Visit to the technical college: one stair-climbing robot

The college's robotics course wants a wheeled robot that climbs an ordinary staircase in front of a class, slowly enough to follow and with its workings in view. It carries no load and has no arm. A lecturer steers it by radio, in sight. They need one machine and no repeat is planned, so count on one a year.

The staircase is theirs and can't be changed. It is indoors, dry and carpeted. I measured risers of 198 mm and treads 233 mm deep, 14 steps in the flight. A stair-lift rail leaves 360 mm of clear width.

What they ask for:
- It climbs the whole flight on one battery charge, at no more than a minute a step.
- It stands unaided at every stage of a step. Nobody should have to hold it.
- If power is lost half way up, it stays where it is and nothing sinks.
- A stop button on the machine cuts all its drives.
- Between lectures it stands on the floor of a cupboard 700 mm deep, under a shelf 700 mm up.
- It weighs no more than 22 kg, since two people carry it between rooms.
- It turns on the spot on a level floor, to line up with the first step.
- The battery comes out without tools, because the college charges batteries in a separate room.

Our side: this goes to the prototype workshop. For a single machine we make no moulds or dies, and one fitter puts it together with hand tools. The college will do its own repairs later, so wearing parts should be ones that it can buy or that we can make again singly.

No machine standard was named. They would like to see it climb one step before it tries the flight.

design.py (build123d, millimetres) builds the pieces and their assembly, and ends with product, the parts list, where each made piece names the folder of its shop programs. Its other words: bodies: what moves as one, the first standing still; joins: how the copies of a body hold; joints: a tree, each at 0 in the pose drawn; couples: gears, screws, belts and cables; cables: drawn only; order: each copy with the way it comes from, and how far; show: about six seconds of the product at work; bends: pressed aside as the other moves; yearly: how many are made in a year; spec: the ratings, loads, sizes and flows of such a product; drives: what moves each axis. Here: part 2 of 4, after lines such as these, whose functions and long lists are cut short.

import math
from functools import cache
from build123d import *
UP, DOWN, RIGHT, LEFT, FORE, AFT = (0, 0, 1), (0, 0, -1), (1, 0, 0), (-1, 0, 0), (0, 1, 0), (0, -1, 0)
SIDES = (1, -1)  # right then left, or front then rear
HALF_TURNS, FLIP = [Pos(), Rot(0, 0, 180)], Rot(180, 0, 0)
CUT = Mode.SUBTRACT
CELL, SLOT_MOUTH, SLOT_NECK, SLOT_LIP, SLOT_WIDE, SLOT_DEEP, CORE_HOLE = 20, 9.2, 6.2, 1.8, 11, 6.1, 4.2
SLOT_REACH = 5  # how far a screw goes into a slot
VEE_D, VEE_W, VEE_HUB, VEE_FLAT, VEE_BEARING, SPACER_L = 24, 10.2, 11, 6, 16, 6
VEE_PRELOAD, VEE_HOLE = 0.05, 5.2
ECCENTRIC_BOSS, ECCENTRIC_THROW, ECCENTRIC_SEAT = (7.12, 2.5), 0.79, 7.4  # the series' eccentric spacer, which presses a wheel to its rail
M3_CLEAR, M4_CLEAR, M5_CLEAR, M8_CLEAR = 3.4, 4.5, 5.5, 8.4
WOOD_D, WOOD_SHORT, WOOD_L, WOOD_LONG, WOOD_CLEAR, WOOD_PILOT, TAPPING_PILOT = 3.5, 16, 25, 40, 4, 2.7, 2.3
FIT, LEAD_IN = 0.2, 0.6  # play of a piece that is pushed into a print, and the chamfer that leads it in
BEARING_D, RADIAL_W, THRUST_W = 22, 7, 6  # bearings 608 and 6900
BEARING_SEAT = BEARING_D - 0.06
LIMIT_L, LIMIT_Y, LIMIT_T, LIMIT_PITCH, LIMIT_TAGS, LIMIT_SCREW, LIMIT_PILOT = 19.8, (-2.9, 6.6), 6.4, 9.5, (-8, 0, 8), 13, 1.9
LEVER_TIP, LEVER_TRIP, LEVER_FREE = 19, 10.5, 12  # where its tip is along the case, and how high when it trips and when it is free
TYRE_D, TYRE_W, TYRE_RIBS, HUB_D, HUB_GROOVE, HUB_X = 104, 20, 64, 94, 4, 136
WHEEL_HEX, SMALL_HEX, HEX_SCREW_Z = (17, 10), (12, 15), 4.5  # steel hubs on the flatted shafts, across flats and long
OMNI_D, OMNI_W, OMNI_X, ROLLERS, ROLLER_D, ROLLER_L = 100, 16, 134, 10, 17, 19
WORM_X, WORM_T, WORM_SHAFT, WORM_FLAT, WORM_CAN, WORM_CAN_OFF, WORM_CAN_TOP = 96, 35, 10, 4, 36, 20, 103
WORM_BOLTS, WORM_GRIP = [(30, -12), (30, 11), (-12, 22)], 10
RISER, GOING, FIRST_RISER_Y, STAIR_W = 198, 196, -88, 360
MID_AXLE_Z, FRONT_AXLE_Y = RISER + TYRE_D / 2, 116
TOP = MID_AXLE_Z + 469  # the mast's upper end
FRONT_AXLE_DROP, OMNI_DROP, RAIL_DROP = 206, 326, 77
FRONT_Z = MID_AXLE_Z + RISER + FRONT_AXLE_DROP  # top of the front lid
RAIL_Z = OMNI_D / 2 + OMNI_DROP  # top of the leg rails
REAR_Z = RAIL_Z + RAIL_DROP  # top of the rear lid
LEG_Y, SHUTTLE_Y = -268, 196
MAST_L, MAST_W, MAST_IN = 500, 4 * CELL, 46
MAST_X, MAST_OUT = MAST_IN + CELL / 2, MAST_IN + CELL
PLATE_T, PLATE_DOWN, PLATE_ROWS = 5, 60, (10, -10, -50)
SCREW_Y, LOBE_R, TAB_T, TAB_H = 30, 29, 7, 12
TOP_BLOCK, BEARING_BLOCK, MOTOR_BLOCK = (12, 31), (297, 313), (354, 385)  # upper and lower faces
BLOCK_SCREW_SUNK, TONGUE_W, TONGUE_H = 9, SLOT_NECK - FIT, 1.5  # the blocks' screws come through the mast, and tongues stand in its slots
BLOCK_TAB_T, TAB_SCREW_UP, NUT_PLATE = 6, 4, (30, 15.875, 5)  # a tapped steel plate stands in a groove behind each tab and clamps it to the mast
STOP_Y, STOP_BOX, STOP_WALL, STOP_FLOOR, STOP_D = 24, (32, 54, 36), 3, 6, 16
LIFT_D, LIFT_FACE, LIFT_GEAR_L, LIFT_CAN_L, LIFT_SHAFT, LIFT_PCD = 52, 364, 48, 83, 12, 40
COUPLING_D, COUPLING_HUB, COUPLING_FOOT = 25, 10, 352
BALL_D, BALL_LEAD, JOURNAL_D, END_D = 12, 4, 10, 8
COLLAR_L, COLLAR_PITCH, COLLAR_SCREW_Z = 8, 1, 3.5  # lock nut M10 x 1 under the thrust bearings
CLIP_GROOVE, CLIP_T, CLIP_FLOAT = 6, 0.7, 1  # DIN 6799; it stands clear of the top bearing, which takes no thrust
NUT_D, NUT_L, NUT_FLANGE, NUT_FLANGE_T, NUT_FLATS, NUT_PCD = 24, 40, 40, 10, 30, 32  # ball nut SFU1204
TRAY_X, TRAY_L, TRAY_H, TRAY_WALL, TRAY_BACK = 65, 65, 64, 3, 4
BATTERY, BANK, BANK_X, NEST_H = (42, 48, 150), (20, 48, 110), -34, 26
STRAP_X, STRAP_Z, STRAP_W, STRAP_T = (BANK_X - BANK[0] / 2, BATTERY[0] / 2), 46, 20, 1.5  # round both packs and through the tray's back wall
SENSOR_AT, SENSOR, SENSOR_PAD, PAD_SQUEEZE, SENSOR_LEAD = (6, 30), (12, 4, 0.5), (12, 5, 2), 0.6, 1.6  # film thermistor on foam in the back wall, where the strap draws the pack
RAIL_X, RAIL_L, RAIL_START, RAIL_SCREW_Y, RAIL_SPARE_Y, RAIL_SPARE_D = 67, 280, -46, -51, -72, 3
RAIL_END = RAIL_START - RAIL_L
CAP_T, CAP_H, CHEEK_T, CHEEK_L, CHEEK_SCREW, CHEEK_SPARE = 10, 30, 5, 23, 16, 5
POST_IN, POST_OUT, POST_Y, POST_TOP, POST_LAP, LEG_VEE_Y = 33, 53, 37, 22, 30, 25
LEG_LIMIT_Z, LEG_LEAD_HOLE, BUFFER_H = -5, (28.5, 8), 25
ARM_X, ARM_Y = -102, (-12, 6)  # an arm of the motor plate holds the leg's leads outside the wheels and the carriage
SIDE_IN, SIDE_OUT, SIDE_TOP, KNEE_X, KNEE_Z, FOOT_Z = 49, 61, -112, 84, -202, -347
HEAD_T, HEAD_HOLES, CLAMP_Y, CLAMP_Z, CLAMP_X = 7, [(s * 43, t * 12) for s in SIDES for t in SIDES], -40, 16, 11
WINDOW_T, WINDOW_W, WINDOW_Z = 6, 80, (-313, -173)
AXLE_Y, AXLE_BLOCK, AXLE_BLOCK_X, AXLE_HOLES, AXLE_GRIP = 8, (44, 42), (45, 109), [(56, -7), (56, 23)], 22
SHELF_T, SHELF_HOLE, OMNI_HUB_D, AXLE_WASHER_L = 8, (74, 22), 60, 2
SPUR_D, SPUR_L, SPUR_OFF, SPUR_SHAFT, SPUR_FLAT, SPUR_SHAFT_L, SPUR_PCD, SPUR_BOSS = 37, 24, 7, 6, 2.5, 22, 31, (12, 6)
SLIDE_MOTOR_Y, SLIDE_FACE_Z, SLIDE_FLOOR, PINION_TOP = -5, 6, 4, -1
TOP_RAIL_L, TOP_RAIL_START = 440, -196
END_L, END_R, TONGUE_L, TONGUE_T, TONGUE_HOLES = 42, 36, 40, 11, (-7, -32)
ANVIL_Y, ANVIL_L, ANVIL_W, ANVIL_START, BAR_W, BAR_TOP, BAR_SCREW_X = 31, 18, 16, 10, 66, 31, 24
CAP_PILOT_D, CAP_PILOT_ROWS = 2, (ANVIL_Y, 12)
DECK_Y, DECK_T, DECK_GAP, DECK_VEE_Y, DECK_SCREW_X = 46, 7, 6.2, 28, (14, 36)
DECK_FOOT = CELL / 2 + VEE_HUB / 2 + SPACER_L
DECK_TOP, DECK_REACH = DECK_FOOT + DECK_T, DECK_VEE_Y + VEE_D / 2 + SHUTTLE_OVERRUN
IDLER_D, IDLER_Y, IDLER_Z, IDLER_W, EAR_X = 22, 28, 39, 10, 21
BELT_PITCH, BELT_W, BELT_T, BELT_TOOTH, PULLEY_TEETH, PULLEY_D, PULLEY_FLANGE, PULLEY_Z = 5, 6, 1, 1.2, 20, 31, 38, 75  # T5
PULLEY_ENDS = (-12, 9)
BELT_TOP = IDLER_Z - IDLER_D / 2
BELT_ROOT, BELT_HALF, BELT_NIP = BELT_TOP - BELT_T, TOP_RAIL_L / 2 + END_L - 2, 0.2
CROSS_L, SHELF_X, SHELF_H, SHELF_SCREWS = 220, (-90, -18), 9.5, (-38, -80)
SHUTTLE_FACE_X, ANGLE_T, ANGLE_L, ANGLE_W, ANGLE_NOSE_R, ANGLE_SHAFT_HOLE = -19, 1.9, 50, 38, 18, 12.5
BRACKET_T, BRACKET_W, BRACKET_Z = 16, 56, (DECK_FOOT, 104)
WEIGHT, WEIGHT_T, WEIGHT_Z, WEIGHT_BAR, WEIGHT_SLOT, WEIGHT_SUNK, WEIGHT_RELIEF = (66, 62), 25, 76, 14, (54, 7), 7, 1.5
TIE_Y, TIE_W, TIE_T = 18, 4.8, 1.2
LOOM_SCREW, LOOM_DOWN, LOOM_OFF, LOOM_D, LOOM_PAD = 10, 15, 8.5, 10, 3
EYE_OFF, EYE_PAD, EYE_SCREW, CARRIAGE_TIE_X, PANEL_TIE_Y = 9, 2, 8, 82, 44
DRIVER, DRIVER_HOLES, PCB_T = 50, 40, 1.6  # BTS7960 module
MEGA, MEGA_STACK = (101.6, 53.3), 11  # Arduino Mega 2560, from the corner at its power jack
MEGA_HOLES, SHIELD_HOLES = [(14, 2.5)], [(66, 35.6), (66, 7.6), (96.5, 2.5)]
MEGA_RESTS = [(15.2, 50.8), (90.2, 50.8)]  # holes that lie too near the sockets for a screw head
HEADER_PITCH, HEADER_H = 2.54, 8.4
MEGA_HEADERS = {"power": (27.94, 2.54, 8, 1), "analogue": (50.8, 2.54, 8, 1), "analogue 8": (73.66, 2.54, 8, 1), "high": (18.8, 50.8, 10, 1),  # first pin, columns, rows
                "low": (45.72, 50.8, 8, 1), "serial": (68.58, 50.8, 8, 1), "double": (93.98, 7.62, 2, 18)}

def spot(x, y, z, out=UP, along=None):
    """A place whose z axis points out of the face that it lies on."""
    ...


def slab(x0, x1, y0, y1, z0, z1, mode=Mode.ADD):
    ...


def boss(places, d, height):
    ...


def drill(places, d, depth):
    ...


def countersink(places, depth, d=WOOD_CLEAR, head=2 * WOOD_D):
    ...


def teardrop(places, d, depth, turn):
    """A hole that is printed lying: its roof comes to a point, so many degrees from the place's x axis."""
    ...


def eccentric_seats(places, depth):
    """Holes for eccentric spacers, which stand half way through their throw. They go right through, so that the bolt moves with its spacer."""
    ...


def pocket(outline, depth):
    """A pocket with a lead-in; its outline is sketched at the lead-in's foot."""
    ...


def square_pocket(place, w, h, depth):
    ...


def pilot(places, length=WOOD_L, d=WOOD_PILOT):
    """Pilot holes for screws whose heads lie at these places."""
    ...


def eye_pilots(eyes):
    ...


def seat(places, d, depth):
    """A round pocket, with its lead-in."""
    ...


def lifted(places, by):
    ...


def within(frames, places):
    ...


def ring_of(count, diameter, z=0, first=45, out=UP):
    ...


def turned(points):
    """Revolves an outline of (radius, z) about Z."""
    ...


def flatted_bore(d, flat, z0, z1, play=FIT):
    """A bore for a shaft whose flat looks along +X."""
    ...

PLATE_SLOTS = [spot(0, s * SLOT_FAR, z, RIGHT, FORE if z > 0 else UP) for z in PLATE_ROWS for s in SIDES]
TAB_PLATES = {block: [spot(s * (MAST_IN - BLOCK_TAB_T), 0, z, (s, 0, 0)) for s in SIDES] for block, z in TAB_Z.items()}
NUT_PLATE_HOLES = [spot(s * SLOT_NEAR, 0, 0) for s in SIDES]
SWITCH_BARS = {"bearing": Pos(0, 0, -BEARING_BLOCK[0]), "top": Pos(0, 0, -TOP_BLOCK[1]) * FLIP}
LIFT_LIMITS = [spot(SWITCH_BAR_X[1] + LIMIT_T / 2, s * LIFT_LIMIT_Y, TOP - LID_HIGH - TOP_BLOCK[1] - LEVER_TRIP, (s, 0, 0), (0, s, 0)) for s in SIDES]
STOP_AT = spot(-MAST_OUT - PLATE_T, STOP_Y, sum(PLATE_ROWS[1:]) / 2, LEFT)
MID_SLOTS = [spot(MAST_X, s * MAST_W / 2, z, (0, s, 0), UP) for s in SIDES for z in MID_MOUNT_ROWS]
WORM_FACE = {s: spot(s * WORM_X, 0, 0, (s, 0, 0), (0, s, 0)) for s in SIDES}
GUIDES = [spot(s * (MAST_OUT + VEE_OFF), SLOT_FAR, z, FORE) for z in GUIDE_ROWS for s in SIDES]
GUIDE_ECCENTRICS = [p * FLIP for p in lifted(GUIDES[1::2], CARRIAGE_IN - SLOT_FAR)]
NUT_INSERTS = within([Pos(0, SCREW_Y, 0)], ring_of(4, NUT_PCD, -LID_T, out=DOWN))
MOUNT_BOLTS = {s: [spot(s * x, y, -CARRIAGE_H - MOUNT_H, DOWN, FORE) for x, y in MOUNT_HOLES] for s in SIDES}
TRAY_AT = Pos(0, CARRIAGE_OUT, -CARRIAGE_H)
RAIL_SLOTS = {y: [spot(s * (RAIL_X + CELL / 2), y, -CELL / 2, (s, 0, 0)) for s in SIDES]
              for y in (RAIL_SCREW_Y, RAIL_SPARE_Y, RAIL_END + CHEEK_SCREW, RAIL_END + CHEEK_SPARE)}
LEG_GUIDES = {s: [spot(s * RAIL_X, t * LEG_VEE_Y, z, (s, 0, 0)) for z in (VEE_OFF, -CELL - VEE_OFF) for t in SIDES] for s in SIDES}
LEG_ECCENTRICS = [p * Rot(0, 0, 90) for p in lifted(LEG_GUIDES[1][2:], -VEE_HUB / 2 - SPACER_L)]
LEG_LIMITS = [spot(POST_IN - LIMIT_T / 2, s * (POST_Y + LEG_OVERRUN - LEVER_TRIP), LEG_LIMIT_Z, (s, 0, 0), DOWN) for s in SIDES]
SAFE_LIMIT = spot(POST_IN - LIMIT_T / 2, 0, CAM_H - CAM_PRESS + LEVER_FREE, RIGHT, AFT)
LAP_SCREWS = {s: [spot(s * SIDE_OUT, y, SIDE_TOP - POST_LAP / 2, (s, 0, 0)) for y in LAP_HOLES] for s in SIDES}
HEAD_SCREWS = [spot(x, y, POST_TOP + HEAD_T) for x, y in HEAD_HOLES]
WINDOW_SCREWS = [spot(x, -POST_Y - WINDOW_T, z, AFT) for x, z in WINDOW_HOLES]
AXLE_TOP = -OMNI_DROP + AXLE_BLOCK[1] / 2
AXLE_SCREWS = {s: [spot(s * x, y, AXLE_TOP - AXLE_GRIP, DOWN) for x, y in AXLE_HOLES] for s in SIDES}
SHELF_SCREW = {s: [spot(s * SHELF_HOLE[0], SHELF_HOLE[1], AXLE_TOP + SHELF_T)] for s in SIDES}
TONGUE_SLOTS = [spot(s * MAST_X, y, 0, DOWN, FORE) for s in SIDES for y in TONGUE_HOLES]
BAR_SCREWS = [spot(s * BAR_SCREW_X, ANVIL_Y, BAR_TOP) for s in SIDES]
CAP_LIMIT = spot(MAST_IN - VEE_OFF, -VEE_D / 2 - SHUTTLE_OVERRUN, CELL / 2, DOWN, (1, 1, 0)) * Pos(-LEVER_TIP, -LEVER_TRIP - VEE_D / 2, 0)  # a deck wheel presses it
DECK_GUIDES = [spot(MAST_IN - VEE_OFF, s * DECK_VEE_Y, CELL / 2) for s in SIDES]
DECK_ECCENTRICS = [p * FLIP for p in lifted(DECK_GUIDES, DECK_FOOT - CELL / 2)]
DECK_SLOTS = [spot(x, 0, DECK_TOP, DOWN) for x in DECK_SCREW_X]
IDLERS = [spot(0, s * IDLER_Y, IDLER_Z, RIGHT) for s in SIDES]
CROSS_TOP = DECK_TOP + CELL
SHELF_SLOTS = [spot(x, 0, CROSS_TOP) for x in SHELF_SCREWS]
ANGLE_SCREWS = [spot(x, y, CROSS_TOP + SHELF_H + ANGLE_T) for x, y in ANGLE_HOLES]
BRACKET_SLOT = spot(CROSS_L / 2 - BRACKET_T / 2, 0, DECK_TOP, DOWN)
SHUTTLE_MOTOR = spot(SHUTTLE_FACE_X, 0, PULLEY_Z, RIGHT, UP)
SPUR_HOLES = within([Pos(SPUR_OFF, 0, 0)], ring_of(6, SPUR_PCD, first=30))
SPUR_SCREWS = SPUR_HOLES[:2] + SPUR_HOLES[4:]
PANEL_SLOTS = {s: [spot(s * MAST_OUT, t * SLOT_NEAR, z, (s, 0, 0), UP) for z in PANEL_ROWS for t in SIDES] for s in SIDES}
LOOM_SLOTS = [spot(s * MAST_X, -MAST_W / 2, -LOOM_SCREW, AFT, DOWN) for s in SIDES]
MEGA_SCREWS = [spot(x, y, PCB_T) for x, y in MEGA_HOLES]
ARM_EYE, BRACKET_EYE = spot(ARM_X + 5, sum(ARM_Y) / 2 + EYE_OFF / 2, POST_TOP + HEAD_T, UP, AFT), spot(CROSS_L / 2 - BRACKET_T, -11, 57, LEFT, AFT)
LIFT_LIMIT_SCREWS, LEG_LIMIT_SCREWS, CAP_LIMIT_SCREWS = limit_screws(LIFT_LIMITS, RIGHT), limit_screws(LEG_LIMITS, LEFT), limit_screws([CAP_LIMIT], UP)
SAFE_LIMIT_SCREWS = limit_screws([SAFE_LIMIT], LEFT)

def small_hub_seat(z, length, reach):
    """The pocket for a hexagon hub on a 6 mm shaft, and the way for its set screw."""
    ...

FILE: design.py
@cache
def make_motor_plate():
    foot, top = SLIDE_FACE_Z - SLIDE_FLOOR, POST_TOP + HEAD_T
    with BuildPart() as part:
        with BuildSketch(Plane.XY.offset(POST_TOP)) as plan:
            with Locations((0, -5)):
                RectangleRounded(2 * POST_OUT, 2 * POST_Y + 10, 7)
            with Locations((ARM_X / 2, sum(ARM_Y) / 2)):
                RectangleRounded(-ARM_X, ARM_Y[1] - ARM_Y[0], 3)
            fillet([v for v in plan.vertices() if abs(v.X + POST_OUT) < 0.01 and abs(v.Y) < 20], 6)
        extrude(plan.sketch, HEAD_T)
        boss([Pos(0, SLIDE_MOTOR_Y, foot)], SPUR_D + 10, top - foot)
        slab(-CLAMP_X, CLAMP_X, CLAMP_Y - 10, SLIDE_MOTOR_Y, CLAMP_Z - 6, top)
        seat([spot(0, SLIDE_MOTOR_Y, top)], SPUR_D + FIT, top - SLIDE_FACE_Z)
        with BuildSketch(Plane.XY.offset(SLIDE_FACE_Z - LEAD_IN)) as key:  # the gearbox's boss is off centre, and keys it
            with Locations((0, SLIDE_MOTOR_Y + SPUR_OFF)):
                SlotOverall(SPUR_BOSS[0] + 1, SPUR_BOSS[0] + FIT, rotation=90)
        pocket(key.sketch, SLIDE_FLOOR)
        slab(-1, 1, CLAMP_Y - 10, SLIDE_MOTOR_Y + SPUR_OFF, foot, top, CUT)
        drill([spot(s * LEG_LEAD_HOLE[0], LEG_LEAD_HOLE[1], top) for s in SIDES], 6, HEAD_T)  # for the limit switches' leads
        eye_pilots([ARM_EYE])
        drill([spot(CLAMP_X, CLAMP_Y, CLAMP_Z, RIGHT)], M4_CLEAR, 2 * CLAMP_X)
        countersink(HEAD_SCREWS, HEAD_T)
    return part.part


@cache
def make_right_leg_side():
    back, front = AXLE_Y - AXLE_BLOCK[0] / 2, AXLE_Y + AXLE_BLOCK[0] / 2
    with BuildPart() as part:
        with BuildSketch(Plane.YZ.offset(SIDE_IN)):
            Polygon((-POST_Y, SIDE_TOP), (-POST_Y, FOOT_Z), (back, FOOT_Z), (back, AXLE_TOP), (front, AXLE_TOP), (POST_Y, AXLE_TOP + 35), (POST_Y, SIDE_TOP), align=None)
        extrude(amount=SIDE_OUT - SIDE_IN)
        with BuildSketch(Plane.XZ.offset(POST_Y)):
            Polygon((SIDE_OUT, SIDE_TOP), (SIDE_OUT, FOOT_Z), (KNEE_X, FOOT_Z), (KNEE_X, KNEE_Z), align=None)
        extrude(amount=-POST_Y - back)
        slab(SIDE_OUT, KNEE_X, back, front, AXLE_TOP, AXLE_TOP + SHELF_T)
        drill(lifted(LAP_SCREWS[1], 10), 7.5, 10)
        countersink(LAP_SCREWS[1], SIDE_OUT - SIDE_IN)
        countersink(SHELF_SCREW[1], SHELF_T)
        pilot(WINDOW_SCREWS[1:5])
        pilot(AXLE_SCREWS[1], WOOD_LONG)
    return part.part


@cache
def make_left_leg_side():
    with BuildPart() as part:
        add(mirror(make_right_leg_side(), Plane.YZ, mode=Mode.PRIVATE))
    return part.part


@cache
def make_window_plate():
    half = [(KNEE_X, FOOT_Z), (KNEE_X, KNEE_Z), (SIDE_OUT, SIDE_TOP)]
    with BuildPart() as part:
        with BuildSketch(Plane.XZ.offset(POST_Y)):
            Polygon(*half, *[(-x, z) for x, z in half[::-1]], align=None)
            with Locations((0, sum(WINDOW_Z) / 2)):
                RectangleRounded(WINDOW_W, WINDOW_Z[1] - WINDOW_Z[0], 12, mode=CUT)
        extrude(amount=WINDOW_T)
        chamfer(part.edges().group_by(Axis.Y)[0], 1.5)
        countersink(WINDOW_SCREWS, WINDOW_T)
    return part.part


@cache
def make_axle_block():
    ends = [spot(x, AXLE_Y, -OMNI_DROP, out) for x, out in zip(AXLE_BLOCK_X, (LEFT, RIGHT))]
    with BuildPart() as part:
        slab(*AXLE_BLOCK_X, AXLE_Y - AXLE_BLOCK[0] / 2, AXLE_Y + AXLE_BLOCK[0] / 2, FOOT_Z, AXLE_TOP)
        drill(ends[:1], 18, AXLE_BLOCK_X[1] - AXLE_BLOCK_X[0])
        seat(ends, BEARING_SEAT, RADIAL_W)  # bearings 608
        countersink(AXLE_SCREWS[1], AXLE_GRIP)
        teardrop(lifted(AXLE_SCREWS[1], AXLE_BLOCK[1] - AXLE_GRIP), 7.5, AXLE_BLOCK[1] - AXLE_GRIP, 0)
        pilot(SHELF_SCREW[1] + [Pos(0, 2 * (AXLE_Y - SHELF_HOLE[1]), 0) * SHELF_SCREW[1][0]])
    return part.part


@cache
def make_omni_hub():
    length = OMNI_X - AXLE_BLOCK_X[1]
    with BuildPart() as part:
        turned([(M8_CLEAR / 2, 0), (6, 0), (7, 1), (OMNI_HUB_D / 2 - 1, 1), (OMNI_HUB_D / 2, 2), (OMNI_HUB_D / 2, length), (M8_CLEAR / 2, length)])
    return part.part


# ---------------------------------------------------------------- Top rails and shuttle


def belt_section(middle):
    """The straight belt from the side, with its teeth down."""
    start, tip = middle - BELT_HALF, BELT_ROOT - BELT_TOOTH
    teeth = [(start + BELT_PITCH * k + y, z) for k in range(round(2 * BELT_HALF / BELT_PITCH)) for y, z in ((1.2, BELT_ROOT), (1.6, tip), (3.4, tip), (3.8, BELT_ROOT))]
    with BuildSketch(Plane.YZ) as side:
        Polygon((start, BELT_ROOT), *teeth, (middle + BELT_HALF, BELT_ROOT), (middle + BELT_HALF, BELT_TOP), (start, BELT_TOP), align=None)
    return side.sketch


@cache
def make_end_cap():
    """It slides out on its slot nuts to tension the belt."""
    with BuildPart() as part:
        slab(-MAST_OUT, MAST_OUT, -TONGUE_L, END_L, -TONGUE_T, CELL)
        fillet(part.edges().filter_by(Axis.Z).group_by(Axis.Y)[-1], END_R)
        slab(-MAST_OUT, MAST_OUT, -TONGUE_L, 0, 0, CELL, CUT)
        slab(-ANVIL_W / 2, ANVIL_W / 2, ANVIL_START, ANVIL_Y + ANVIL_L / 2, CELL, BELT_TOP - 2 * BELT_NIP)
        extrude(belt_section(-TOP_RAIL_L / 2), BELT_W / 2 + FIT / 2, both=True, mode=CUT)  # toothed bed for the belt's end
        drill(lifted(TONGUE_SLOTS, TONGUE_T), M5_CLEAR, TONGUE_T)
        pilot(BAR_SCREWS)
        drill([spot(k * BAR_SCREW_X, y, -TONGUE_T, DOWN) for k in (-1, 0, 1) for y in CAP_PILOT_ROWS], CAP_PILOT_D, CELL)
        with Locations(CAP_LIMIT * Pos(0, LIMIT_Y[0], LIMIT_T / 2)):  # pad for the limit switch
            Box(LIMIT_L, LIMIT_Y[1] - LIMIT_Y[0], (CELL - LIMIT_T) / 2, align=(Align.CENTER, Align.MIN, Align.MIN))
        pilot(CAP_LIMIT_SCREWS, LIMIT_SCREW, LIMIT_PILOT)
    return part.part


@cache
def make_belt_clamp():
    with BuildPart() as part:
        with BuildSketch(Plane.XY.offset(CELL)):
            with Locations((0, ANVIL_Y)):
                RectangleRounded(BAR_W, ANVIL_L, 2)
        extrude(amount=BAR_TOP - CELL)
        slab(-ANVIL_W / 2 - FIT, ANVIL_W / 2 + FIT, 0, END_L, CELL, BELT_TOP - BELT_NIP, CUT)
        countersink(BAR_SCREWS, BAR_TOP - CELL)
    return part.part


@cache
def make_shuttle_deck():
    """One side of the deck; the cross bar and the idlers' bolts join the two, and the belt runs between them."""
    with BuildPart() as part:
        with BuildSketch(Plane.XY.offset(DECK_FOOT)):
            RectangleRounded(2 * MAST_OUT, 2 * DECK_Y, 10)
        extrude(amount=DECK_T)
        with BuildSketch(Plane.YZ):
            with Locations(*[(s * IDLER_Y, IDLER_Z - 4) for s in SIDES]):
                Circle(16)
            with Locations((0, DECK_TOP)):
                Rectangle(4 * DECK_Y, CELL, align=(Align.CENTER, Align.MAX), mode=CUT)
        extrude(amount=EAR_X)
        slab(-MAST_OUT, DECK_GAP, -DECK_Y, DECK_Y, DECK_FOOT, PULLEY_Z, CUT)
        slab(MAST_IN, MAST_OUT, -TONGUE_W / 2, TONGUE_W / 2, DECK_TOP, DECK_TOP + TONGUE_H)  # stands in the cross bar's slot
        with Locations(*lifted(IDLERS, VEE_HUB / 2)):  # pads for the bearings' inner rings
            Cone(4.3, 5.1, DECK_GAP - VEE_HUB / 2, align=(Align.CENTER, Align.CENTER, Align.MIN))
        drill(lifted(IDLERS, EAR_X), VEE_HOLE, EAR_X)
        eccentric_seats(DECK_ECCENTRICS, DECK_T)
        drill(lifted(DECK_SLOTS, DECK_T), M5_CLEAR, DECK_T)
    return part.part


@cache
def make_motor_shelf():
    with BuildPart() as part:
        slab(SHELF_X[0], SHELF_X[1] - 5, -ANGLE_W / 2, ANGLE_W / 2, CROSS_TOP, CROSS_TOP + SHELF_H)
        fillet(part.edges().filter_by(Axis.Z), 2)
        drill(lifted(SHELF_SLOTS, SHELF_H), 10.5, SHELF_H - PLATE_T)
        drill(lifted(SHELF_SLOTS, SHELF_H), M5_CLEAR, SHELF_H)
        pilot(ANGLE_SCREWS, 9.5, TAPPING_PILOT)
    return part.part


@cache
def make_motor_angle():
    """Bent from 1.9 mm sheet; it takes the face of a 37 mm gearbox."""
    foot, outer = CROSS_TOP + SHELF_H, SHUTTLE_FACE_X + ANGLE_T
    centre = PULLEY_Z + SPUR_OFF
    with BuildPart() as part:
        slab(outer - ANGLE_L, outer, -ANGLE_W / 2, ANGLE_W / 2, foot, centre + ANGLE_W / 2)
        fillet(part.edges().filter_by(Axis.X).group_by(Axis.Z)[-1], ANGLE_NOSE_R)
        fillet(part.edges().filter_by(Axis.Y).group_by(Axis.Z)[0].sort_by(Axis.X)[-1], 2 * ANGLE_T)
        with BuildSketch(Plane.XZ):
            with Locations((SHUTTLE_FACE_X, foot + ANGLE_T)):
                RectangleRounded(2 * ANGLE_L, 2 * ANGLE_L, ANGLE_T, align=(Align.MAX, Align.MIN))
        extrude(amount=ANGLE_W, both=True, mode=CUT)
        drill(lifted([SHUTTLE_MOTOR], ANGLE_T), ANGLE_SHAFT_HOLE, ANGLE_T)
        drill(within([SHUTTLE_MOTOR], lifted(SPUR_SCREWS, ANGLE_T)), M3_CLEAR, ANGLE_T)
        drill(ANGLE_SCREWS, M3_CLEAR, ANGLE_T)
    return part.part


@cache
def make_pulley():
    r, flange, half = PULLEY_D / 2, PULLEY_FLANGE / 2, BELT_W / 2 + 0.5
    (near, far), cone = PULLEY_ENDS, half + flange - r
    with BuildPart() as part:
        turned([(0, near), (flange, near), (flange, -cone), (r, -half), (r, half), (flange, half), (flange, far), (0, far)])
        with BuildSketch(Plane.XY.offset(-half)):
            with PolarLocations(r, PULLEY_TEETH):
                Polygon((-1.4, -0.9), (0, -1.5), (0, 1.5), (-1.4, 0.9), align=None)
        extrude(amount=2 * half, mode=CUT)
        small_hub_seat(near, far - near, flange)
    return part.part


@cache
def make_weight_bracket():
    out = CROSS_L / 2
    with BuildPart() as part:
        with BuildSketch(Plane.YZ.offset(out)):
            with Locations((0, sum(BRACKET_Z) / 2)):
                RectangleRounded(BRACKET_W, BRACKET_Z[1] - BRACKET_Z[0], 9)
            with Locations(*[(s * TIE_Y, WEIGHT_Z + t * (WEIGHT_BAR / 2 + 1.25)) for s in SIDES for t in SIDES]):
                Rectangle(TIE_W + 1.2, 2.5, mode=CUT)
        extrude(amount=-BRACKET_T)
        square_pocket(spot(out - BRACKET_T, 0, DECK_TOP + (CELL + FIT) / 2, LEFT), CELL, CELL, BRACKET_T)
        drill(lifted([BRACKET_SLOT], DECK_T), M5_CLEAR, DECK_T)
        eye_pilots([BRACKET_EYE])
    return part.part


# ---------------------------------------------------------------- Turned pieces

SLEEVES = {  # outside, bore, length
    "guide_spacer": (9, VEE_HOLE, SPACER_L),
    "axle_sleeve": (12, 8.2, AXLE_BLOCK_X[1] - AXLE_BLOCK_X[0] - 2 * RADIAL_W),
    "bearing_spacer": (13, 10.1, BEARING_BLOCK[1] - BEARING_BLOCK[0] - 2 * THRUST_W),
    "axle_ring": (12, 8.2, AXLE_WASHER_L),
    "shield_spacer": (5.5, 3.2, MEGA_STACK),
}
BREAK = 0.3


def sleeve(d, bore, length):
    with BuildPart() as part:
        turned([(bore / 2, 0), (d / 2, 0), (d / 2, length - BREAK), (d / 2 - BREAK, length), (bore / 2, length)])
    return part.part


@cache
def make_guide_spacer():
    return sleeve(*SLEEVES["guide_spacer"])


@cache
def make_axle_sleeve():
    return sleeve(*SLEEVES["axle_sleeve"])


@cache
def make_bearing_spacer():
    return sleeve(*SLEEVES["bearing_spacer"])


@cache
def make_axle_ring():
    return sleeve(*SLEEVES["axle_ring"])


@cache
def make_shield_spacer():
    return sleeve(*SLEEVES["shield_spacer"])

# ---------------------------------------------------------------- Standard parts

CAP_HEADS, BUTTON_HEADS = {3: (5.5, 3, 2.5), 4: (7, 4, 3), 5: (8.5, 5, 4)}, {3: (5.7, 1.65, 2), 4: (7.6, 2.2, 2.5), 5: (9.5, 2.75, 3)}  # across, high, key
TAPPING_HEADS = {2.2: (4.2, 1.8), 2.9: (5.5, 2.4)}
NUTS, LOCK_NUTS = {4: (7, 3.2), 5: (8, 4.7), 8: (13, 6.8)}, {4: 5, 5: 6.2, 8: 9.2}


def hexagon(across, z0, z1, mode=Mode.ADD, at=(0, 0), turn=0):
    with BuildSketch(Plane.XY.offset(z0)) as outline:
        with Locations(at):
            RegularPolygon(across / 2, 6, major_radius=False, rotation=turn)
    extrude(outline.sketch, z1 - z0, mode=mode)


def shank(d, length):
    return [(0, -length), (0.38 * d, -length), (d / 2, 0.12 * d - length), (d / 2, 0)]


def cross_recess(z, size):
    slab(-size / 2, size / 2, -0.4, 0.4, z - 1.2, z, CUT)
    slab(-0.4, 0.4, -size / 2, size / 2, z - 1.2, z, CUT)


@cache
def cap_screw(d, length):
    head, high, key = CAP_HEADS[d]
    with BuildPart() as part:
        turned([*shank(d, length), (head / 2, 0), (head / 2, 0.9 * high), (head / 2 - 0.08 * d, high), (0, high)])
        hexagon(key, 0.45 * high, high, CUT)
    return part.part


@cache
def button_screw(d, length):
    head, high, key = BUTTON_HEADS[d]
    with BuildPart() as part:
        turned([*shank(d, length), (head / 2, 0), (head / 2, 0.15 * high), (0.45 * head, 0.4 * high), (0.2 * head, high), (0, high)])
        hexagon(key, 0.4 * high, high, CUT)
    return part.part


@cache
def insert(d, outside, length):
    with BuildPart() as part:
        turned([(d / 2, -length), (outside / 2, -length), (outside / 2, 0), (d / 2, 0)])
    return part.part


@cache
def hexagon_bolt(length):
    with BuildPart() as part:
        turned([*shank(5, length), (0, 0)])
        hexagon(NUTS[5][0], 0, 3.5)
    return part.part


@cache
def set_screw(d, length):
    with BuildPart() as part:
        turned([*shank(d, length), (0, 0)])
        hexagon(d / 2, -d / 2, 0, CUT)
    return part.part


@cache
def wood_screw(length):
    d = WOOD_D
    with BuildPart() as part:
        turned([(0, -length), (0.1, -length), (d / 2, 1.2 * d - length), (d / 2, -d / 2), (d, 0), (0, 0)])
        cross_recess(0, d)
    return part.part


@cache
def tapping_screw(length, d=2.9):
    head, high = TAPPING_HEADS[d]
    with BuildPart() as part:
        turned([(0, -length), (0.1 * d, -length), (d / 2, 0.8 * d - length), (d / 2, 0), (head / 2, 0), (head / 2, 0.6 * high), (head / 3, high), (0, high)])
        cross_recess(high, d)
    return part.part


@cache
def studding(d, length):
    with BuildPart() as part:
        turned([*shank(d, length), (0, 0)])
    return part.part


@cache
def nut(d, lock=False):
    across, high = NUTS[d]
    with BuildPart() as part:
        hexagon(across, 0, high)
        if lock:
            turned([(0, high), (0.47 * across, high), (0.4 * across, LOCK_NUTS[d]), (0, LOCK_NUTS[d])])
        drill([spot(0, 0, 0, DOWN)], d, 2 * high)
    return part.part


@cache
def ring(bore, d, width):
    with BuildPart() as part:
        turned([(bore / 2, 0), (d / 2, 0), (d / 2, width), (bore / 2, width)])
    return part.part


@cache
def e_clip():
    with BuildPart() as part:
        turned([(CLIP_GROOVE / 2, 0), (CLIP_GROOVE, 0), (CLIP_GROOVE, CLIP_T), (CLIP_GROOVE / 2, CLIP_T)])
        slab(0, CLIP_GROOVE, -2.6, 2.6, 0, CLIP_T, CUT)
    return part.part


@cache
def slot_nut():
    """M5 T-nut of the 20 series, with a sprung ball that keeps it where it is put; z = 0 is the extrusion's face."""
    half = [(2.9, -0.6), (2.9, -SLOT_LIP), (5, -SLOT_LIP), (5, -3.4), (3.5, -SLOT_REACH)]
    with BuildPart() as part:
        with BuildSketch(Plane.YZ):
            Polygon(*half[::-1], *[(-y, z) for y, z in half], align=None)
        extrude(amount=5, both=True)
        with Locations((3.8, 0, 1.15 - SLOT_DEEP)):
            Sphere(1.15)
        drill([Pos()], 5, SLOT_REACH)
    return part.part


# ---------------------------------------------------------------- Bought units


@cache
def v_wheel():
    r, half = VEE_D / 2, VEE_W / 2
    edge = r - half + VEE_FLAT / 2
    with BuildPart() as part:
        turned([(VEE_BEARING / 2, -half), (edge, -half), (r, -VEE_FLAT / 2), (r, VEE_FLAT / 2), (edge, half), (VEE_BEARING / 2, half)])
    return part.part


@cache
def wheel_bearings():
    """Two 625 bearings and their shim, as they sit in a V-wheel or an idler."""
    half = VEE_HUB / 2
    face = [(2.5, half), (4.6, half), (4.6, half - 0.6), (6.8, half - 0.6), (6.8, half - 0.2), (VEE_BEARING / 2, half - 0.2)]
    with BuildPart() as part:
        turned(face + [(r, -z) for r, z in face[::-1]])
    return part.part


@cache
def eccentric_spacer():
    """From its bore, on the face that it stands on."""
    with BuildPart() as part:
        hexagon(10, 0, SPACER_L - 1, at=(0, ECCENTRIC_THROW))
        boss([Pos()], 8, SPACER_L)
        boss([spot(0, ECCENTRIC_THROW, 0, DOWN)], *ECCENTRIC_BOSS)
        drill([Pos(0, 0, SPACER_L)], 5.05, 2 * SPACER_L)
    return part.part


@cache
def hex_hub(across, length, shaft, flat, thread):
    with BuildPart() as part:
        hexagon(across, 0, length, turn=30)
        flatted_bore(shaft, flat, 0, length, 0.04)
        countersink([spot(0, 0, 0, DOWN)], 0.4, shaft - 0.2, shaft + 0.6)
        drill([hex_screw(across)], thread, across / 2)
    return part.part


def hex_screw(across):
    return spot(across / 2, 0, HEX_SCREW_Z, RIGHT)


@cache
def idler():
    face = [(VEE_BEARING / 2, IDLER_W / 2), (IDLER_D / 2 + 2, IDLER_W / 2), (IDLER_D / 2 + 2, IDLER_W / 2 - 1.2), (IDLER_D / 2, IDLER_W / 2 - 1.2)]
    with BuildPart() as part:
        turned(face + [(r, -z) for r, z in face[::-1]])
    return part.part


CAN_AT = Location(Plane((WORM_CAN_OFF, 0, WORM_T / 2 + 1), RIGHT, FORE))  # the can's axis, in the gearmotor


@cache
def worm_gearmotor():
    with BuildPart() as part:
        with BuildSketch() as case:
            with Locations((9, 6.5)):
                Rectangle(62, 57)
            fillet(case.vertices(), 5)
        extrude(amount=WORM_T)
        slab(38.8, 40, -16, 29, 4, WORM_T - 6, CUT)
        slab(-22, -20.8, -16, 29, 4, WORM_T - 6, CUT)
        boss([spot(0, 0, 0, DOWN)], 28.6, 3)
        boss([Pos(0, 0, WORM_T)], 20, 3)
        with BuildSketch(Plane.XY.offset(WORM_T - 3)):  # the cover's seam
            add(case.sketch)
            with Locations((9, 6.5)):
                RectangleRounded(61, 56, 4.5, mode=CUT)
        extrude(amount=0.5, mode=CUT)
        cover_screws = [Pos(x, y, WORM_T) for x in (-16, 34) for y in (-16, 29)]
        boss(cover_screws, 6, 1.5)
        with Locations(*cover_screws):
            cross_recess(1.5, 3.4)
        boss([CAN_AT * Pos(0, 0, 35)], WORM_CAN, WORM_CAN_TOP - 35)
        boss([CAN_AT * Pos(0, 0, 46)], WORM_CAN + 2.5, 32)
        for turn in (45, 225):  # vents
            with BuildSketch(Plane(CAN_AT * Rot(0, 0, turn) * spot(WORM_CAN / 2 - 4, 0, 87, RIGHT))):
                SlotOverall(16, 6)
            extrude(amount=5, mode=CUT)
        drill([spot(0, 0, WORM_T + 3)], WORM_SHAFT, 25)
        drill([spot(x, y, 0, DOWN) for x, y in WORM_BOLTS], 4, 8)
    return part.part


@cache
def wheel_encoder():
    with BuildPart() as part:
        turned([(0, 0), (6, 0), (6, 2), (17, 2), (17, 3.6), (1.6, 3.6), (1.6, 7), (9, 7), (9, 11), (1.6, 11), (1.6, 13), (0, 13)])
    return part.part


@cache
def encoder_socket():
    with BuildPart() as part:
        slab(-7, 7, 10, 15, 3.6, 8)
        slab(-6, 6, 11, 15, 4.4, 7.2, CUT)
    return part.part


@cache
def flatted_shaft(d, flat, start, shoulder, end):
    with BuildPart() as part:
        turned([(0, start), (d / 2, start), (d / 2, end - 0.5), (d / 2 - 0.5, end), (0, end)])
        slab(flat, d, -d, d, shoulder, end, CUT)
    return part.part


@cache
def lift_gearbox():
    with BuildPart() as part:
        turned([(LIFT_SHAFT / 2, 2), (14.9, 2), (14.9, 0), (LIFT_D / 2, 0), (LIFT_D / 2, -LIFT_GEAR_L), (0, -LIFT_GEAR_L), (0, -20), (LIFT_SHAFT / 2, -20)])
        drill(ring_of(4, LIFT_PCD), 5, 10)
    return part.part


@cache
def lift_motor():
    r, end = LIFT_D / 2, -LIFT_GEAR_L - LIFT_CAN_L
    with BuildPart() as part:
        turned([(0, -LIFT_GEAR_L), (r, -LIFT_GEAR_L), (r, end + 5), (r - 1, end + 5), (r - 1, end + 4), (r, end + 4), (r, end + 1), (r - 1, end), (9, end), (8, end - 4), (0, end - 4)])
    return part.part


def sectors(inner, count, width, first):
    """Jaws or legs of a coupling, so many degrees wide."""
    reach = COUPLING_D * math.tan(math.radians(width / 2))
    with BuildSketch() as outline:
        with PolarLocations(0, count, first):
            Polygon((0, 0), (COUPLING_D, -reach), (COUPLING_D, reach), align=None)
        Circle(COUPLING_D / 2, mode=Mode.INTERSECT)
        Circle(inner, mode=CUT)
    return outline.sketch


CLAMP_SCREW_AT = spot(9, 2.5, COUPLING_HUB / 2, FORE)


@cache
def coupling_hub(bore):
    with BuildPart() as part:
        boss([Pos()], COUPLING_D, COUPLING_HUB)
        extrude(Pos(0, 0, COUPLING_HUB) * sectors(6.5, 3, 40, 60), COUPLING_HUB - 0.5)
        drill([spot(0, 0, 0, DOWN)], bore, COUPLING_HUB)
        slab(0, COUPLING_D, -0.5, 0.5, 0, COUPLING_HUB, CUT)
        drill(lifted([CLAMP_SCREW_AT], 10), 5.8, 10)
        drill([CLAMP_SCREW_AT], M3_CLEAR, 2.5)
        drill([CLAMP_SCREW_AT], 3, 12)
    return part.part


@cache
def coupling_spider():
    with BuildPart() as part:
        boss([Pos()], 12.6, COUPLING_HUB)
        extrude(sectors(6, 6, 20, 30), COUPLING_HUB)
    return part.part


THREAD_Z = [BEARING_BLOCK[0] - BEARING_BLOCK[1] + z for z in (1.5, -COLLAR_L - 0.5)]  # on the ball screw's journal
COLLAR_SCREW_AT = spot(9.5, 0, COLLAR_SCREW_Z, RIGHT)


@cache
def thrust_collar():
    """A bearing lock nut, whose nose draws the inner rings and their spacer up to the screw's shoulder."""
    with BuildPart() as part:
        with BuildSketch():
            Rectangle(16, 16, rotation=45)
            Circle(COLLAR_SCREW_AT.position.X, mode=Mode.INTERSECT)
        extrude(amount=COLLAR_L - 1)
        boss([Pos()], 13, COLLAR_L)
        drill([Pos(0, 0, COLLAR_L)], JOURNAL_D, COLLAR_L)
        drill([COLLAR_SCREW_AT], 4, 6)
    return part.part


@cache
def ball_screw():
    """z = 0 is the shoulder on the upper thrust bearing."""
    r, length = BALL_D / 2, BEARING_BLOCK[0] - TOP_BLOCK[0]
    collar, end, clip = THREAD_Z[1], BEARING_BLOCK[0] - COUPLING_FOOT + 2 * COUPLING_HUB, length + CLIP_FLOAT
    groove = clip + CLIP_T + 0.05
    track = [(radius, z + up) for z in range(4, length - 12, BALL_LEAD) for radius, up in ((r, 0), (r - 1, 1.2), (r, 2.4))]
    with BuildPart() as part:
        turned([(0, end), (END_D / 2, end), (END_D / 2, collar), (JOURNAL_D / 2, collar), (JOURNAL_D / 2, 0), (r, 0), *track,
                (r, length - 8), (END_D / 2, length - 8), (END_D / 2, clip), (CLIP_GROOVE / 2, clip), (CLIP_GROOVE / 2, groove), (END_D / 2, groove),
                (END_D / 2, clip + 2.5), (END_D / 2 - 0.5, clip + 3), (0, clip + 3)])
    return part.part


@cache
def ball_nut():
    top = NUT_L - NUT_FLANGE_T
    with BuildPart() as part:
        turned([(BALL_D / 2, -NUT_FLANGE_T), (NUT_FLANGE / 2, -NUT_FLANGE_T), (NUT_FLANGE / 2, 0), (NUT_D / 2, 0),
                (NUT_D / 2, top - 0.6), (NUT_D / 2 - 0.6, top), (BALL_D / 2, top)])
        for s in SIDES:
            slab(-NUT_FLANGE / 2, NUT_FLANGE / 2, s * NUT_FLATS / 2, s * NUT_FLANGE / 2, -NUT_FLANGE_T, 0, CUT)
        drill(ring_of(4, NUT_PCD) + ring_of(2, NUT_PCD, first=0), M4_CLEAR, NUT_FLANGE_T)  # the middle two stay empty
        drill([Rot(0, 0, a) * spot(NUT_D / 2, 0, top - down, RIGHT) for a, down in ((110, 4), (230, 10), (350, 16))], 4.5, 1)  # the ball returns
    return part.part


@cache
def spur_gearmotor(can_d, can_l, bare_end=False):
    """From its output shaft and face; the case lies off the shaft, along +X."""
    with BuildPart() as part:
        boss([spot(SPUR_OFF, 0, 0, DOWN)], SPUR_D, SPUR_L)
        boss([spot(SPUR_OFF, 0, -SPUR_L, DOWN)], can_d, can_l)
        fillet(part.edges().group_by(Axis.Z)[0], 1.5)
        if bare_end:
            end = spot(SPUR_OFF, 0, -SPUR_L - can_l, DOWN)
            boss([end], 10, 2.5)
            drill([end * Pos(s * 12, 0, 0) for s in SIDES], 4, 1.5)
        boss([Pos()], *SPUR_BOSS)
        drill([Pos(0, 0, SPUR_BOSS[1])], SPUR_SHAFT, SPUR_BOSS[1] + 10)
        drill(SPUR_HOLES, 3, 6)
    return part.part


def spur_shaft():
    return flatted_shaft(SPUR_SHAFT, SPUR_FLAT, -10, SPUR_BOSS[1] + 0.5, SPUR_SHAFT_L)


@cache
def encoder_cap():
    with BuildPart() as part:
        boss([spot(0, 0, 0, DOWN)], 35, 22)
        fillet(part.edges().group_by(Axis.Z)[0], 2)
    return part.part


ROLLER_R = OMNI_D / 2 - ROLLER_D / 2
ROLLER_PLACES = [Rot(0, 0, 360 * k / ROLLERS) * spot(ROLLER_R, 0, OMNI_W / 2, FORE) for k in range(ROLLERS)]


@cache
def omni_wheel():
    with BuildPart() as part:
        boss([Pos()], OMNI_D - 3, OMNI_W)
        fillet(part.edges().filter_by(GeomType.CIRCLE), 5)
        with BuildSketch():
            with PolarLocations(ROLLER_R + 4.5, ROLLERS):
                RectangleRounded(ROLLER_D + 10, ROLLER_L + 0.6, 3)
        extrude(amount=OMNI_W, mode=CUT)
        boss(lifted(ROLLER_PLACES, -ROLLER_L / 2 - 1), 3, ROLLER_L + 2)
        drill([Pos(0, 0, OMNI_W)], 8.1, OMNI_W)
        drill(ring_of(8, 20, OMNI_W), 3.4, OMNI_W)
        screws = ring_of(3, 54, OMNI_W, 20)
        drill(screws, 6.5, 2)
        boss(lifted(screws, -2), 5.5, 1.8)
        drill(screws, 2.5, 1.5)
        with BuildSketch(Plane.XY.offset(OMNI_W / 2 - 0.3)):  # the seam between its two plates
            Circle(OMNI_D / 2)
            Circle(OMNI_D / 2 - 3, mode=CUT)
        extrude(amount=0.6, mode=CUT)
    return part.part


@cache
def omni_roller():
    half = ROLLER_L / 2
    end = math.sqrt((OMNI_D / 2) ** 2 - (half - 1.5) ** 2) - ROLLER_R
    with BuildPart() as part:
        with BuildSketch(Plane.XZ):
            with BuildLine():
                ThreePointArc((end, 1.5 - half), (ROLLER_D / 2, 0), (end, half - 1.5))
                Polyline((end, half - 1.5), (end - 1.5, half), (1.5, half), (1.5, -half), (end - 1.5, -half), (end, 1.5 - half))
            make_face()
        revolve(axis=Axis.Z)
    return part.part


@cache
def ballast():
    """A lead diving weight, with two belt slots and a sunk bar between them."""
    with BuildPart() as part:
        with BuildSketch():
            RectangleRounded(*WEIGHT, 8)
        extrude(amount=WEIGHT_T)
        fillet(part.edges().group_by(Axis.Z)[-1] + part.edges().group_by(Axis.Z)[0], 3)
        with BuildSketch():
            with Locations(*[(0, s * (WEIGHT_BAR + WEIGHT_SLOT[1]) / 2) for s in SIDES]):
                RectangleRounded(*WEIGHT_SLOT, 2)
        extrude(amount=WEIGHT_T, mode=CUT)
        with BuildSketch(Plane.XY.offset(WEIGHT_T - WEIGHT_SUNK)):
            RectangleRounded(WEIGHT_SLOT[0] + 1, WEIGHT_BAR + 2 * WEIGHT_SLOT[1] + 4, 2)
        extrude(amount=WEIGHT_SUNK, taper=-15, mode=CUT)
        with BuildSketch(Plane.XZ):  # the belt's bed across both outer bars
            with Locations((0, WEIGHT_T - WEIGHT_RELIEF)):
                RectangleRounded(WEIGHT_SLOT[0], 12, 4, align=(Align.CENTER, Align.MIN))
        extrude(amount=WEIGHT[1], both=True, mode=CUT)
    return part.part


@cache
def cable_tie():
    long = BRACKET_T + 2 * WEIGHT_T - WEIGHT_SUNK  # round the bars of two weights
    with BuildPart() as part:
        with BuildSketch(Plane.YZ):
            with Locations((0, long / 2 - BRACKET_T)):
                RectangleRounded(WEIGHT_BAR + 2 * TIE_T, long + 2 * TIE_T, TIE_T)
                Rectangle(WEIGHT_BAR, long, mode=CUT)
        extrude(amount=TIE_W / 2, both=True)
        slab(-3.8, 3.8, -3.5, 3.5, 2 * WEIGHT_T - WEIGHT_SUNK + 0.5, 2 * WEIGHT_T)
    return part.part


@cache
def loom_tie():
    """A cable tie with a screw eye, closed round the signal wires."""
    with BuildPart() as part:
        with BuildSketch():
            with Locations((LOOM_DOWN / 2, 0)):
                SlotCenterToCenter(LOOM_DOWN, 10)
            Circle(M5_CLEAR / 2, mode=CUT)
        extrude(amount=LOOM_PAD)
        with BuildSketch(Plane.XZ):
            with Locations((LOOM_DOWN, LOOM_OFF)):
                Circle(LOOM_D / 2 + TIE_T)
                Circle(LOOM_D / 2, mode=CUT)
        extrude(amount=1.5, both=True)
    return part.part


def eye_loop(d):
    return Pos(EYE_OFF, 0, EYE_PAD + 0.4 + d / 2)


@cache
def lead_tie(d):
    """A smaller one, drawn tight round a bundle of that diameter."""
    with BuildPart() as part:
        with BuildSketch():
            with Locations((EYE_OFF / 2, 0)):
                SlotCenterToCenter(EYE_OFF, 7)
            Circle(1.6, mode=CUT)
        extrude(amount=EYE_PAD)
        with BuildSketch(Plane.XZ):
            with Locations((EYE_OFF, eye_loop(d).position.Z)):
                Circle(d / 2 + TIE_T)
                Circle(d / 2, mode=CUT)
        extrude(amount=1.5, both=True)
    return part.part


@cache
def band(d):
    """A small cable tie, closed round that diameter."""
    with BuildPart() as part:
        with BuildSketch():
            Circle(d / 2 + 1)
            Circle(d / 2, mode=CUT)
        extrude(amount=1.25, both=True)
        slab(d / 2 + 0.5, d / 2 + 4.5, -2.2, 2.2, -2.2, 2.2)
    return part.part


@cache
def driver_board():
    with BuildPart() as part:
        slab(-DRIVER / 2, DRIVER / 2, -DRIVER / 2, DRIVER / 2, 0, PCB_T)
        drill(ring_of(4, DRIVER_HOLES * math.sqrt(2), PCB_T), 3.2, PCB_T)
    return part.part


@cache
def driver_heat_sink():
    with BuildPart() as part:
        slab(-22, 22, -15, 15, -3, 0)
        for k in range(7):
            slab(-22, 22, -15 + 4.8 * k, -13.8 + 4.8 * k, -17, -3)
    return part.part


@cache
def driver_chips():
    """Both half bridges, the buffer, the capacitor and the signal header."""
    with BuildPart() as part:
        slab(-24, 13, -15, 15, 0, 0.3)
        for s in SIDES:
            slab(-3, 8, s * 2, s * 12, 0, 4.4)
        slab(-14, -7, -6, 6, 0, 2.4)
        slab(-23, -18, -12, -2, 0, 11)
        boss([Pos(15, 13, 0)], 10, 14)
    return part.part


TERMINAL_X, TERMINAL_Y, TERMINAL_H = 24, (-14.5, -9.5, -4.5, 0.5), 12  # motor -, motor +, bus +, bus -


@cache
def driver_terminal():
    with BuildPart() as part:
        slab(TERMINAL_X - 9, TERMINAL_X, TERMINAL_Y[0] - 2.6, TERMINAL_Y[-1] + 2.6, 0, TERMINAL_H)
        slab(TERMINAL_X - 9, TERMINAL_X, TERMINAL_Y[1] + 2.3, TERMINAL_Y[2] - 2.3, 1, TERMINAL_H, CUT)  # two blocks of two
        drill([spot(TERMINAL_X - 4.5, y, TERMINAL_H) for y in TERMINAL_Y], 3.6, 2)
        drill([spot(TERMINAL_X, y, 4.5, RIGHT) for y in TERMINAL_Y], 3.4, 2)
    return part.part


USB_Y, USB_Z, USB_LEAD, BANK_PLUG_H = 38, PCB_T + 5.5, 17, 18


@cache
def controller():
    with BuildPart() as part:
        slab(0, MEGA[0], 0, MEGA[1], 0, PCB_T)
        slab(-6.3, 9.7, USB_Y - 6, USB_Y + 6, PCB_T, PCB_T + 11)
        slab(-6.3, 2, USB_Y - 4, USB_Y + 4, USB_Z - 3.5, USB_Z + 3.5, CUT)  # USB type B
        slab(-2, 10.5, 3.2, 12.2, PCB_T, PCB_T + 11)
        slab(44, 58, 20, 34, PCB_T, PCB_T + 1.2)
        with BuildSketch(Plane.XY.offset(PCB_T)):
            for x, y, columns, rows in MEGA_HEADERS.values():
                with Locations((x + HEADER_PITCH * (columns - 1) / 2, y + HEADER_PITCH * (rows - 1) / 2)):
                    Rectangle(HEADER_PITCH * columns, HEADER_PITCH * rows)
                    with GridLocations(HEADER_PITCH, HEADER_PITCH, columns, rows):
                        Rectangle(1, 1, mode=CUT)
        extrude(amount=HEADER_H)
        drill(MEGA_SCREWS + [spot(x, y, PCB_T) for x, y in MEGA_RESTS + SHIELD_HOLES], 3.2, PCB_T)
    return part.part


@cache
def usb_plug():
    with BuildPart() as part:
        slab(-USB_LEAD - 7, -USB_LEAD + 7, -7, 13, -6.5, 6.5)
        fillet(part.edges(), 2)
        slab(-USB_LEAD + 7, -6.3, -5, 5, -4.5, 4.5)
        slab(-6.3, 2, -4.02, 4.02, -3.52, 3.52)
        boss([spot(-USB_LEAD, 13, 0, FORE)], 7, 9)
    return part.part


@cache
def battery():
    w, d, h = BATTERY
    with BuildPart() as part:
        slab(-w / 2, w / 2, -d / 2, d / 2, 0, h)
        chamfer(part.edges().filter_by(Axis.Y).group_by(Axis.Z)[-1], 9)
        fillet(part.edges().filter_by(Axis.Z), 4)
        with Locations(Pos(6, -4, h + 8) * Rot(0, 40, 0)):  # XT90 plug
            Box(34, 21, 11)
    return part.part


@cache
def power_bank():
    with BuildPart() as part:
        Box(*BANK, align=(Align.CENTER, Align.CENTER, Align.MIN))
        fillet(part.edges().filter_by(Axis.Z), 4)
        slab(-2.25, 2.25, -6, 6, BANK[2] - 9, BANK[2], CUT)  # USB type A
    return part.part


@cache
def bank_plug():
    with BuildPart() as part:
        slab(-4, 4, -8, 8, 0, BANK_PLUG_H)
        fillet(part.edges().filter_by(Axis.Z), 2)
        slab(-2.27, 2.27, -6.02, 6.02, -9, 0)
    return part.part


@cache
def strap():
    (left, right), back, front = STRAP_X, STRAP_T + FIT, TRAY_BACK + BATTERY[1]
    with BuildPart() as part:
        for grow, mode in ((STRAP_T, Mode.ADD), (0, CUT)):
            with BuildSketch(Plane.XY.offset(STRAP_Z)) as loop:
                with Locations(((left + right) / 2, (back + front) / 2)):
                    Rectangle(right - left + 2 * grow, front - back + 2 * grow)
                fillet(loop.vertices().group_by(Axis.Y)[-1], 4 + grow)
                fillet(loop.vertices().group_by(Axis.Y)[0], 1 + grow)
            extrude(amount=STRAP_W / 2, both=True, mode=mode)
    return part.part


@cache
def thermistor():
    with BuildPart() as part:
        Box(*SENSOR, align=(Align.CENTER, Align.CENTER, Align.MAX))
        fillet(part.edges().filter_by(Axis.Z), 1.5)
    return part.part


@cache
def thermistor_pad():
    """At its free thickness."""
    with BuildPart() as part:
        Box(*SENSOR_PAD, align=(Align.CENTER, Align.CENTER, Align.MAX))
    return part.part


@cache
def stop_switch():
    with BuildPart() as part:
        turned([(0, -24), (7.5, -24), (7.5, -12), (STOP_D / 2, -12), (STOP_D / 2, 0), (10, 0), (10, 5), (0, 5)])
        for s in SIDES:
            slab(-1.4, 1.4, s * 2.5, s * 3, -30, -24)
    return part.part


@cache
def stop_button():
    with BuildPart() as part:
        turned([(0, 5), (6, 5), (6, 9), (13, 9), (13, 17), (0, 17)])
        fillet(part.edges().group_by(Axis.Z)[-1], 5)
    return part.part


@cache
def stop_nut():
    with BuildPart() as part:
        hexagon(18, -3, 0)
        drill([Pos()], STOP_D, 3)
    return part.part


@cache
def limit_switch():
    with BuildPart() as part:
        slab(-LIMIT_L / 2, LIMIT_L / 2, *LIMIT_Y, -LIMIT_T / 2, LIMIT_T / 2)
        for x in LIMIT_TAGS:
            slab(x - 0.3, x + 0.3, LIMIT_Y[0] - 3, LIMIT_Y[0], -1.6, 1.6)
        drill([spot(s * LIMIT_PITCH / 2, 0, LIMIT_T / 2) for s in SIDES], 2.4, LIMIT_T)
    return part.part


@cache
def limit_lever():
    root, top, thick = 1 - LIMIT_L / 2, LIMIT_Y[1], 0.3
    with BuildPart() as part:
        with BuildSketch():
            Polygon((root, top), (root + thick, top), (root + thick, top + thick), (LEVER_TIP, LEVER_FREE - thick), (LEVER_TIP, LEVER_FREE), (root, top + 2 * thick), align=None)
        extrude(amount=2, both=True)
    return part.part


@cache
def belt_run():
    """The belt is one length from clamp to clamp. It is drawn as the run that stays and the bight that travels with the shuttle"""
    with BuildPart() as part:
        extrude(belt_section(TOP_RAIL_START + TOP_RAIL_L / 2), BELT_W / 2, both=True)
    return part.part


@cache
def belt_bight():
    """Up round one idler, over the pulley and down round the other."""
    small, large = IDLER_D / 2 + BELT_T / 2, PULLEY_D / 2 + BELT_T / 2
    a = math.atan2(IDLER_Z - PULLEY_Z, IDLER_Y) + math.acos((small + large) / math.hypot(IDLER_Y, PULLEY_Z - IDLER_Z))
    py, pz, iy, iz = large * math.cos(a), PULLEY_Z + large * math.sin(a), IDLER_Y - small * math.cos(a), IDLER_Z - small * math.sin(a)
    with BuildPart() as part:
        with BuildSketch(Plane.YZ):
            with BuildLine():
                ThreePointArc((py, pz), (0, PULLEY_Z + large), (-py, pz))
                for s in SIDES:
                    Line((s * py, pz), (s * iy, iz))
                    RadiusArc((s * iy, iz), (s * IDLER_Y, IDLER_Z - small), -s * small)
            trace(line_width=BELT_T)
            with Locations((0, BELT_TOP + 0.1)):
                Rectangle(4 * IDLER_Y, CELL, align=(Align.CENTER, Align.MAX), mode=CUT)
        extrude(amount=BELT_W / 2, both=True)
    return part.part


@cache
def stairs():
    """The two carpeted steps that the robot is climbing."""
    near, far, back, wall = FIRST_RISER_Y, FIRST_RISER_Y + GOING, FIRST_RISER_Y + GOING + 120, 6
    with BuildPart() as part:
        with BuildSketch(Plane.YZ) as side:
            Polygon((near, 0), (back, 0), (back, 2 * RISER), (far, 2 * RISER), (far, RISER), (near, RISER), align=None)
            fillet([v for v in side.vertices() if (round(v.X), round(v.Y)) in ((near, RISER), (far, 2 * RISER))], 8)
        extrude(amount=STAIR_W / 2, both=True)
        for y, z in ((near, RISER), (far, 2 * RISER)):
            slab(wall - STAIR_W / 2, STAIR_W / 2 - wall, y + wall, back - wall, 0, z - wall, CUT)
    return part.part


# ---------------------------------------------------------------- Where the copies stand

HEAD, MIDDLE = Pos(0, 0, TOP), Pos(0, 0, MID_AXLE_Z)
FRONT, REAR = Pos(0, 0, FRONT_Z), Pos(0, 0, REAR_Z) * Rot(0, 0, 180)
RAILS, LEG, SHUTTLE = Pos(0, 0, RAIL_Z), Pos(0, LEG_Y, RAIL_Z), Pos(0, SHUTTLE_Y, TOP)
CARRIAGES, TRAY = [FRONT, REAR], FRONT * TRAY_AT
ENDS = [HEAD * Pos(0, TOP_RAIL_START + TOP_RAIL_L, 0), HEAD * Pos(0, TOP_RAIL_START, 0) * Rot(0, 0, 180)]
LIFTS = [Pos(0, s * SCREW_Y, TOP) * turn for s, turn in zip(SIDES, HALF_TURNS)]
LIFT_MOTORS, LOWER_HUBS = lifted(LIFTS, -LIFT_FACE), lifted(LIFTS, -COUPLING_FOOT)
UPPER_HUBS = [p * Pos(0, 0, 3 * COUPLING_HUB) * Rot(0, 180, 0) for p in LOWER_HUBS]
COLLARS = lifted(LIFTS, -BEARING_BLOCK[1] - COLLAR_L)
THRUST_BEARINGS = lifted(LIFTS, -BEARING_BLOCK[0] - THRUST_W) + lifted(LIFTS, -BEARING_BLOCK[1])
TOP_BEARINGS = lifted(LIFTS, -TOP_BLOCK[0] - RADIAL_W)
WORMS = [axle * WORM_FACE[s] for axle in (MIDDLE, FRONT * Pos(0, FRONT_AXLE_Y, -FRONT_AXLE_DROP)) for s in SIDES]
WORM_SHAFTS = [p * Rot(0, 0, a) for p, a in zip(WORMS, (205, 270, 20, 180))]
HUBS = lifted(WORM_SHAFTS, HUB_X - WORM_X)
MAST_PLATES = [HEAD * turn * Pos(MAST_OUT, 0, 0) for turn in HALF_TURNS]
PLATE_NUTS, MID_NUTS = within(MAST_PLATES, PLATE_SLOTS), within(within([MIDDLE], HALF_TURNS), MID_SLOTS)
NUT_PLATES = within([HEAD], TAB_PLATES["motor"] + TAB_PLATES["bearing"] + TAB_PLATES["top"])
BLOCK_SCREWS = lifted(within(NUT_PLATES, NUT_PLATE_HOLES), BLOCK_TAB_T + CELL - SLOT_DEEP)
FLANGE_INSERTS, BARS = within(CARRIAGES, NUT_INSERTS), within([HEAD], SWITCH_BARS.values())
STOP = HEAD * STOP_AT
STOP_FACE, OPEN_PLATE_NUTS = STOP * Pos(0, 0, STOP_BOX[2]), PLATE_NUTS[:9] + PLATE_NUTS[10:11]
FRONT_BOLTS = within([FRONT], MOUNT_BOLTS[1] + MOUNT_BOLTS[-1])
PANEL_NUTS, TONGUE_NUTS = within([HEAD], PANEL_SLOTS[1] + PANEL_SLOTS[-1]), within(ENDS, TONGUE_SLOTS)
LOOM_NUTS = within([HEAD], LOOM_SLOTS)
RAIL_NUTS = within([RAILS], RAIL_SLOTS[RAIL_SCREW_Y] + RAIL_SLOTS[RAIL_END + CHEEK_SCREW])
POSTS, DECKS = within([LEG], HALF_TURNS), within([SHUTTLE], HALF_TURNS)
CROSS_NUTS = within([SHUTTLE], SHELF_SLOTS) + within(DECKS, DECK_SLOTS) + within(DECKS, [BRACKET_SLOT])

LIMITS = within(BARS, LIFT_LIMITS) + within(POSTS[1:], LEG_LIMITS) + within(ENDS, [CAP_LIMIT]) + [LEG * SAFE_LIMIT]
LIMIT_FASTENERS = within(BARS, LIFT_LIMIT_SCREWS) + within(POSTS[1:], LEG_LIMIT_SCREWS) + within(ENDS, CAP_LIMIT_SCREWS) + within([LEG], SAFE_LIMIT_SCREWS)
ECCENTRICS = within(CARRIAGES, GUIDE_ECCENTRICS) + within(POSTS, LEG_ECCENTRICS) + within(DECKS, DECK_ECCENTRICS)
LIFT_WHEELS, LEG_WHEELS, DECK_WHEELS = within(CARRIAGES, GUIDES), within([LEG], LEG_GUIDES[1] + LEG_GUIDES[-1]), within(DECKS, DECK_GUIDES)
LEG_WASHERS = lifted(LEG_WHEELS, POST_IN - RAIL_X)
V_WHEELS, IDLER_WHEELS = LIFT_WHEELS + LEG_WHEELS + DECK_WHEELS, within([SHUTTLE], IDLERS)
AXLES = [LEG * spot(0, AXLE_Y, -OMNI_DROP, (s, 0, 0), DOWN) for s in SIDES]
AXLE_BEARINGS = lifted(AXLES, AXLE_BLOCK_X[0]) + lifted(AXLES, AXLE_BLOCK_X[1] - RADIAL_W)
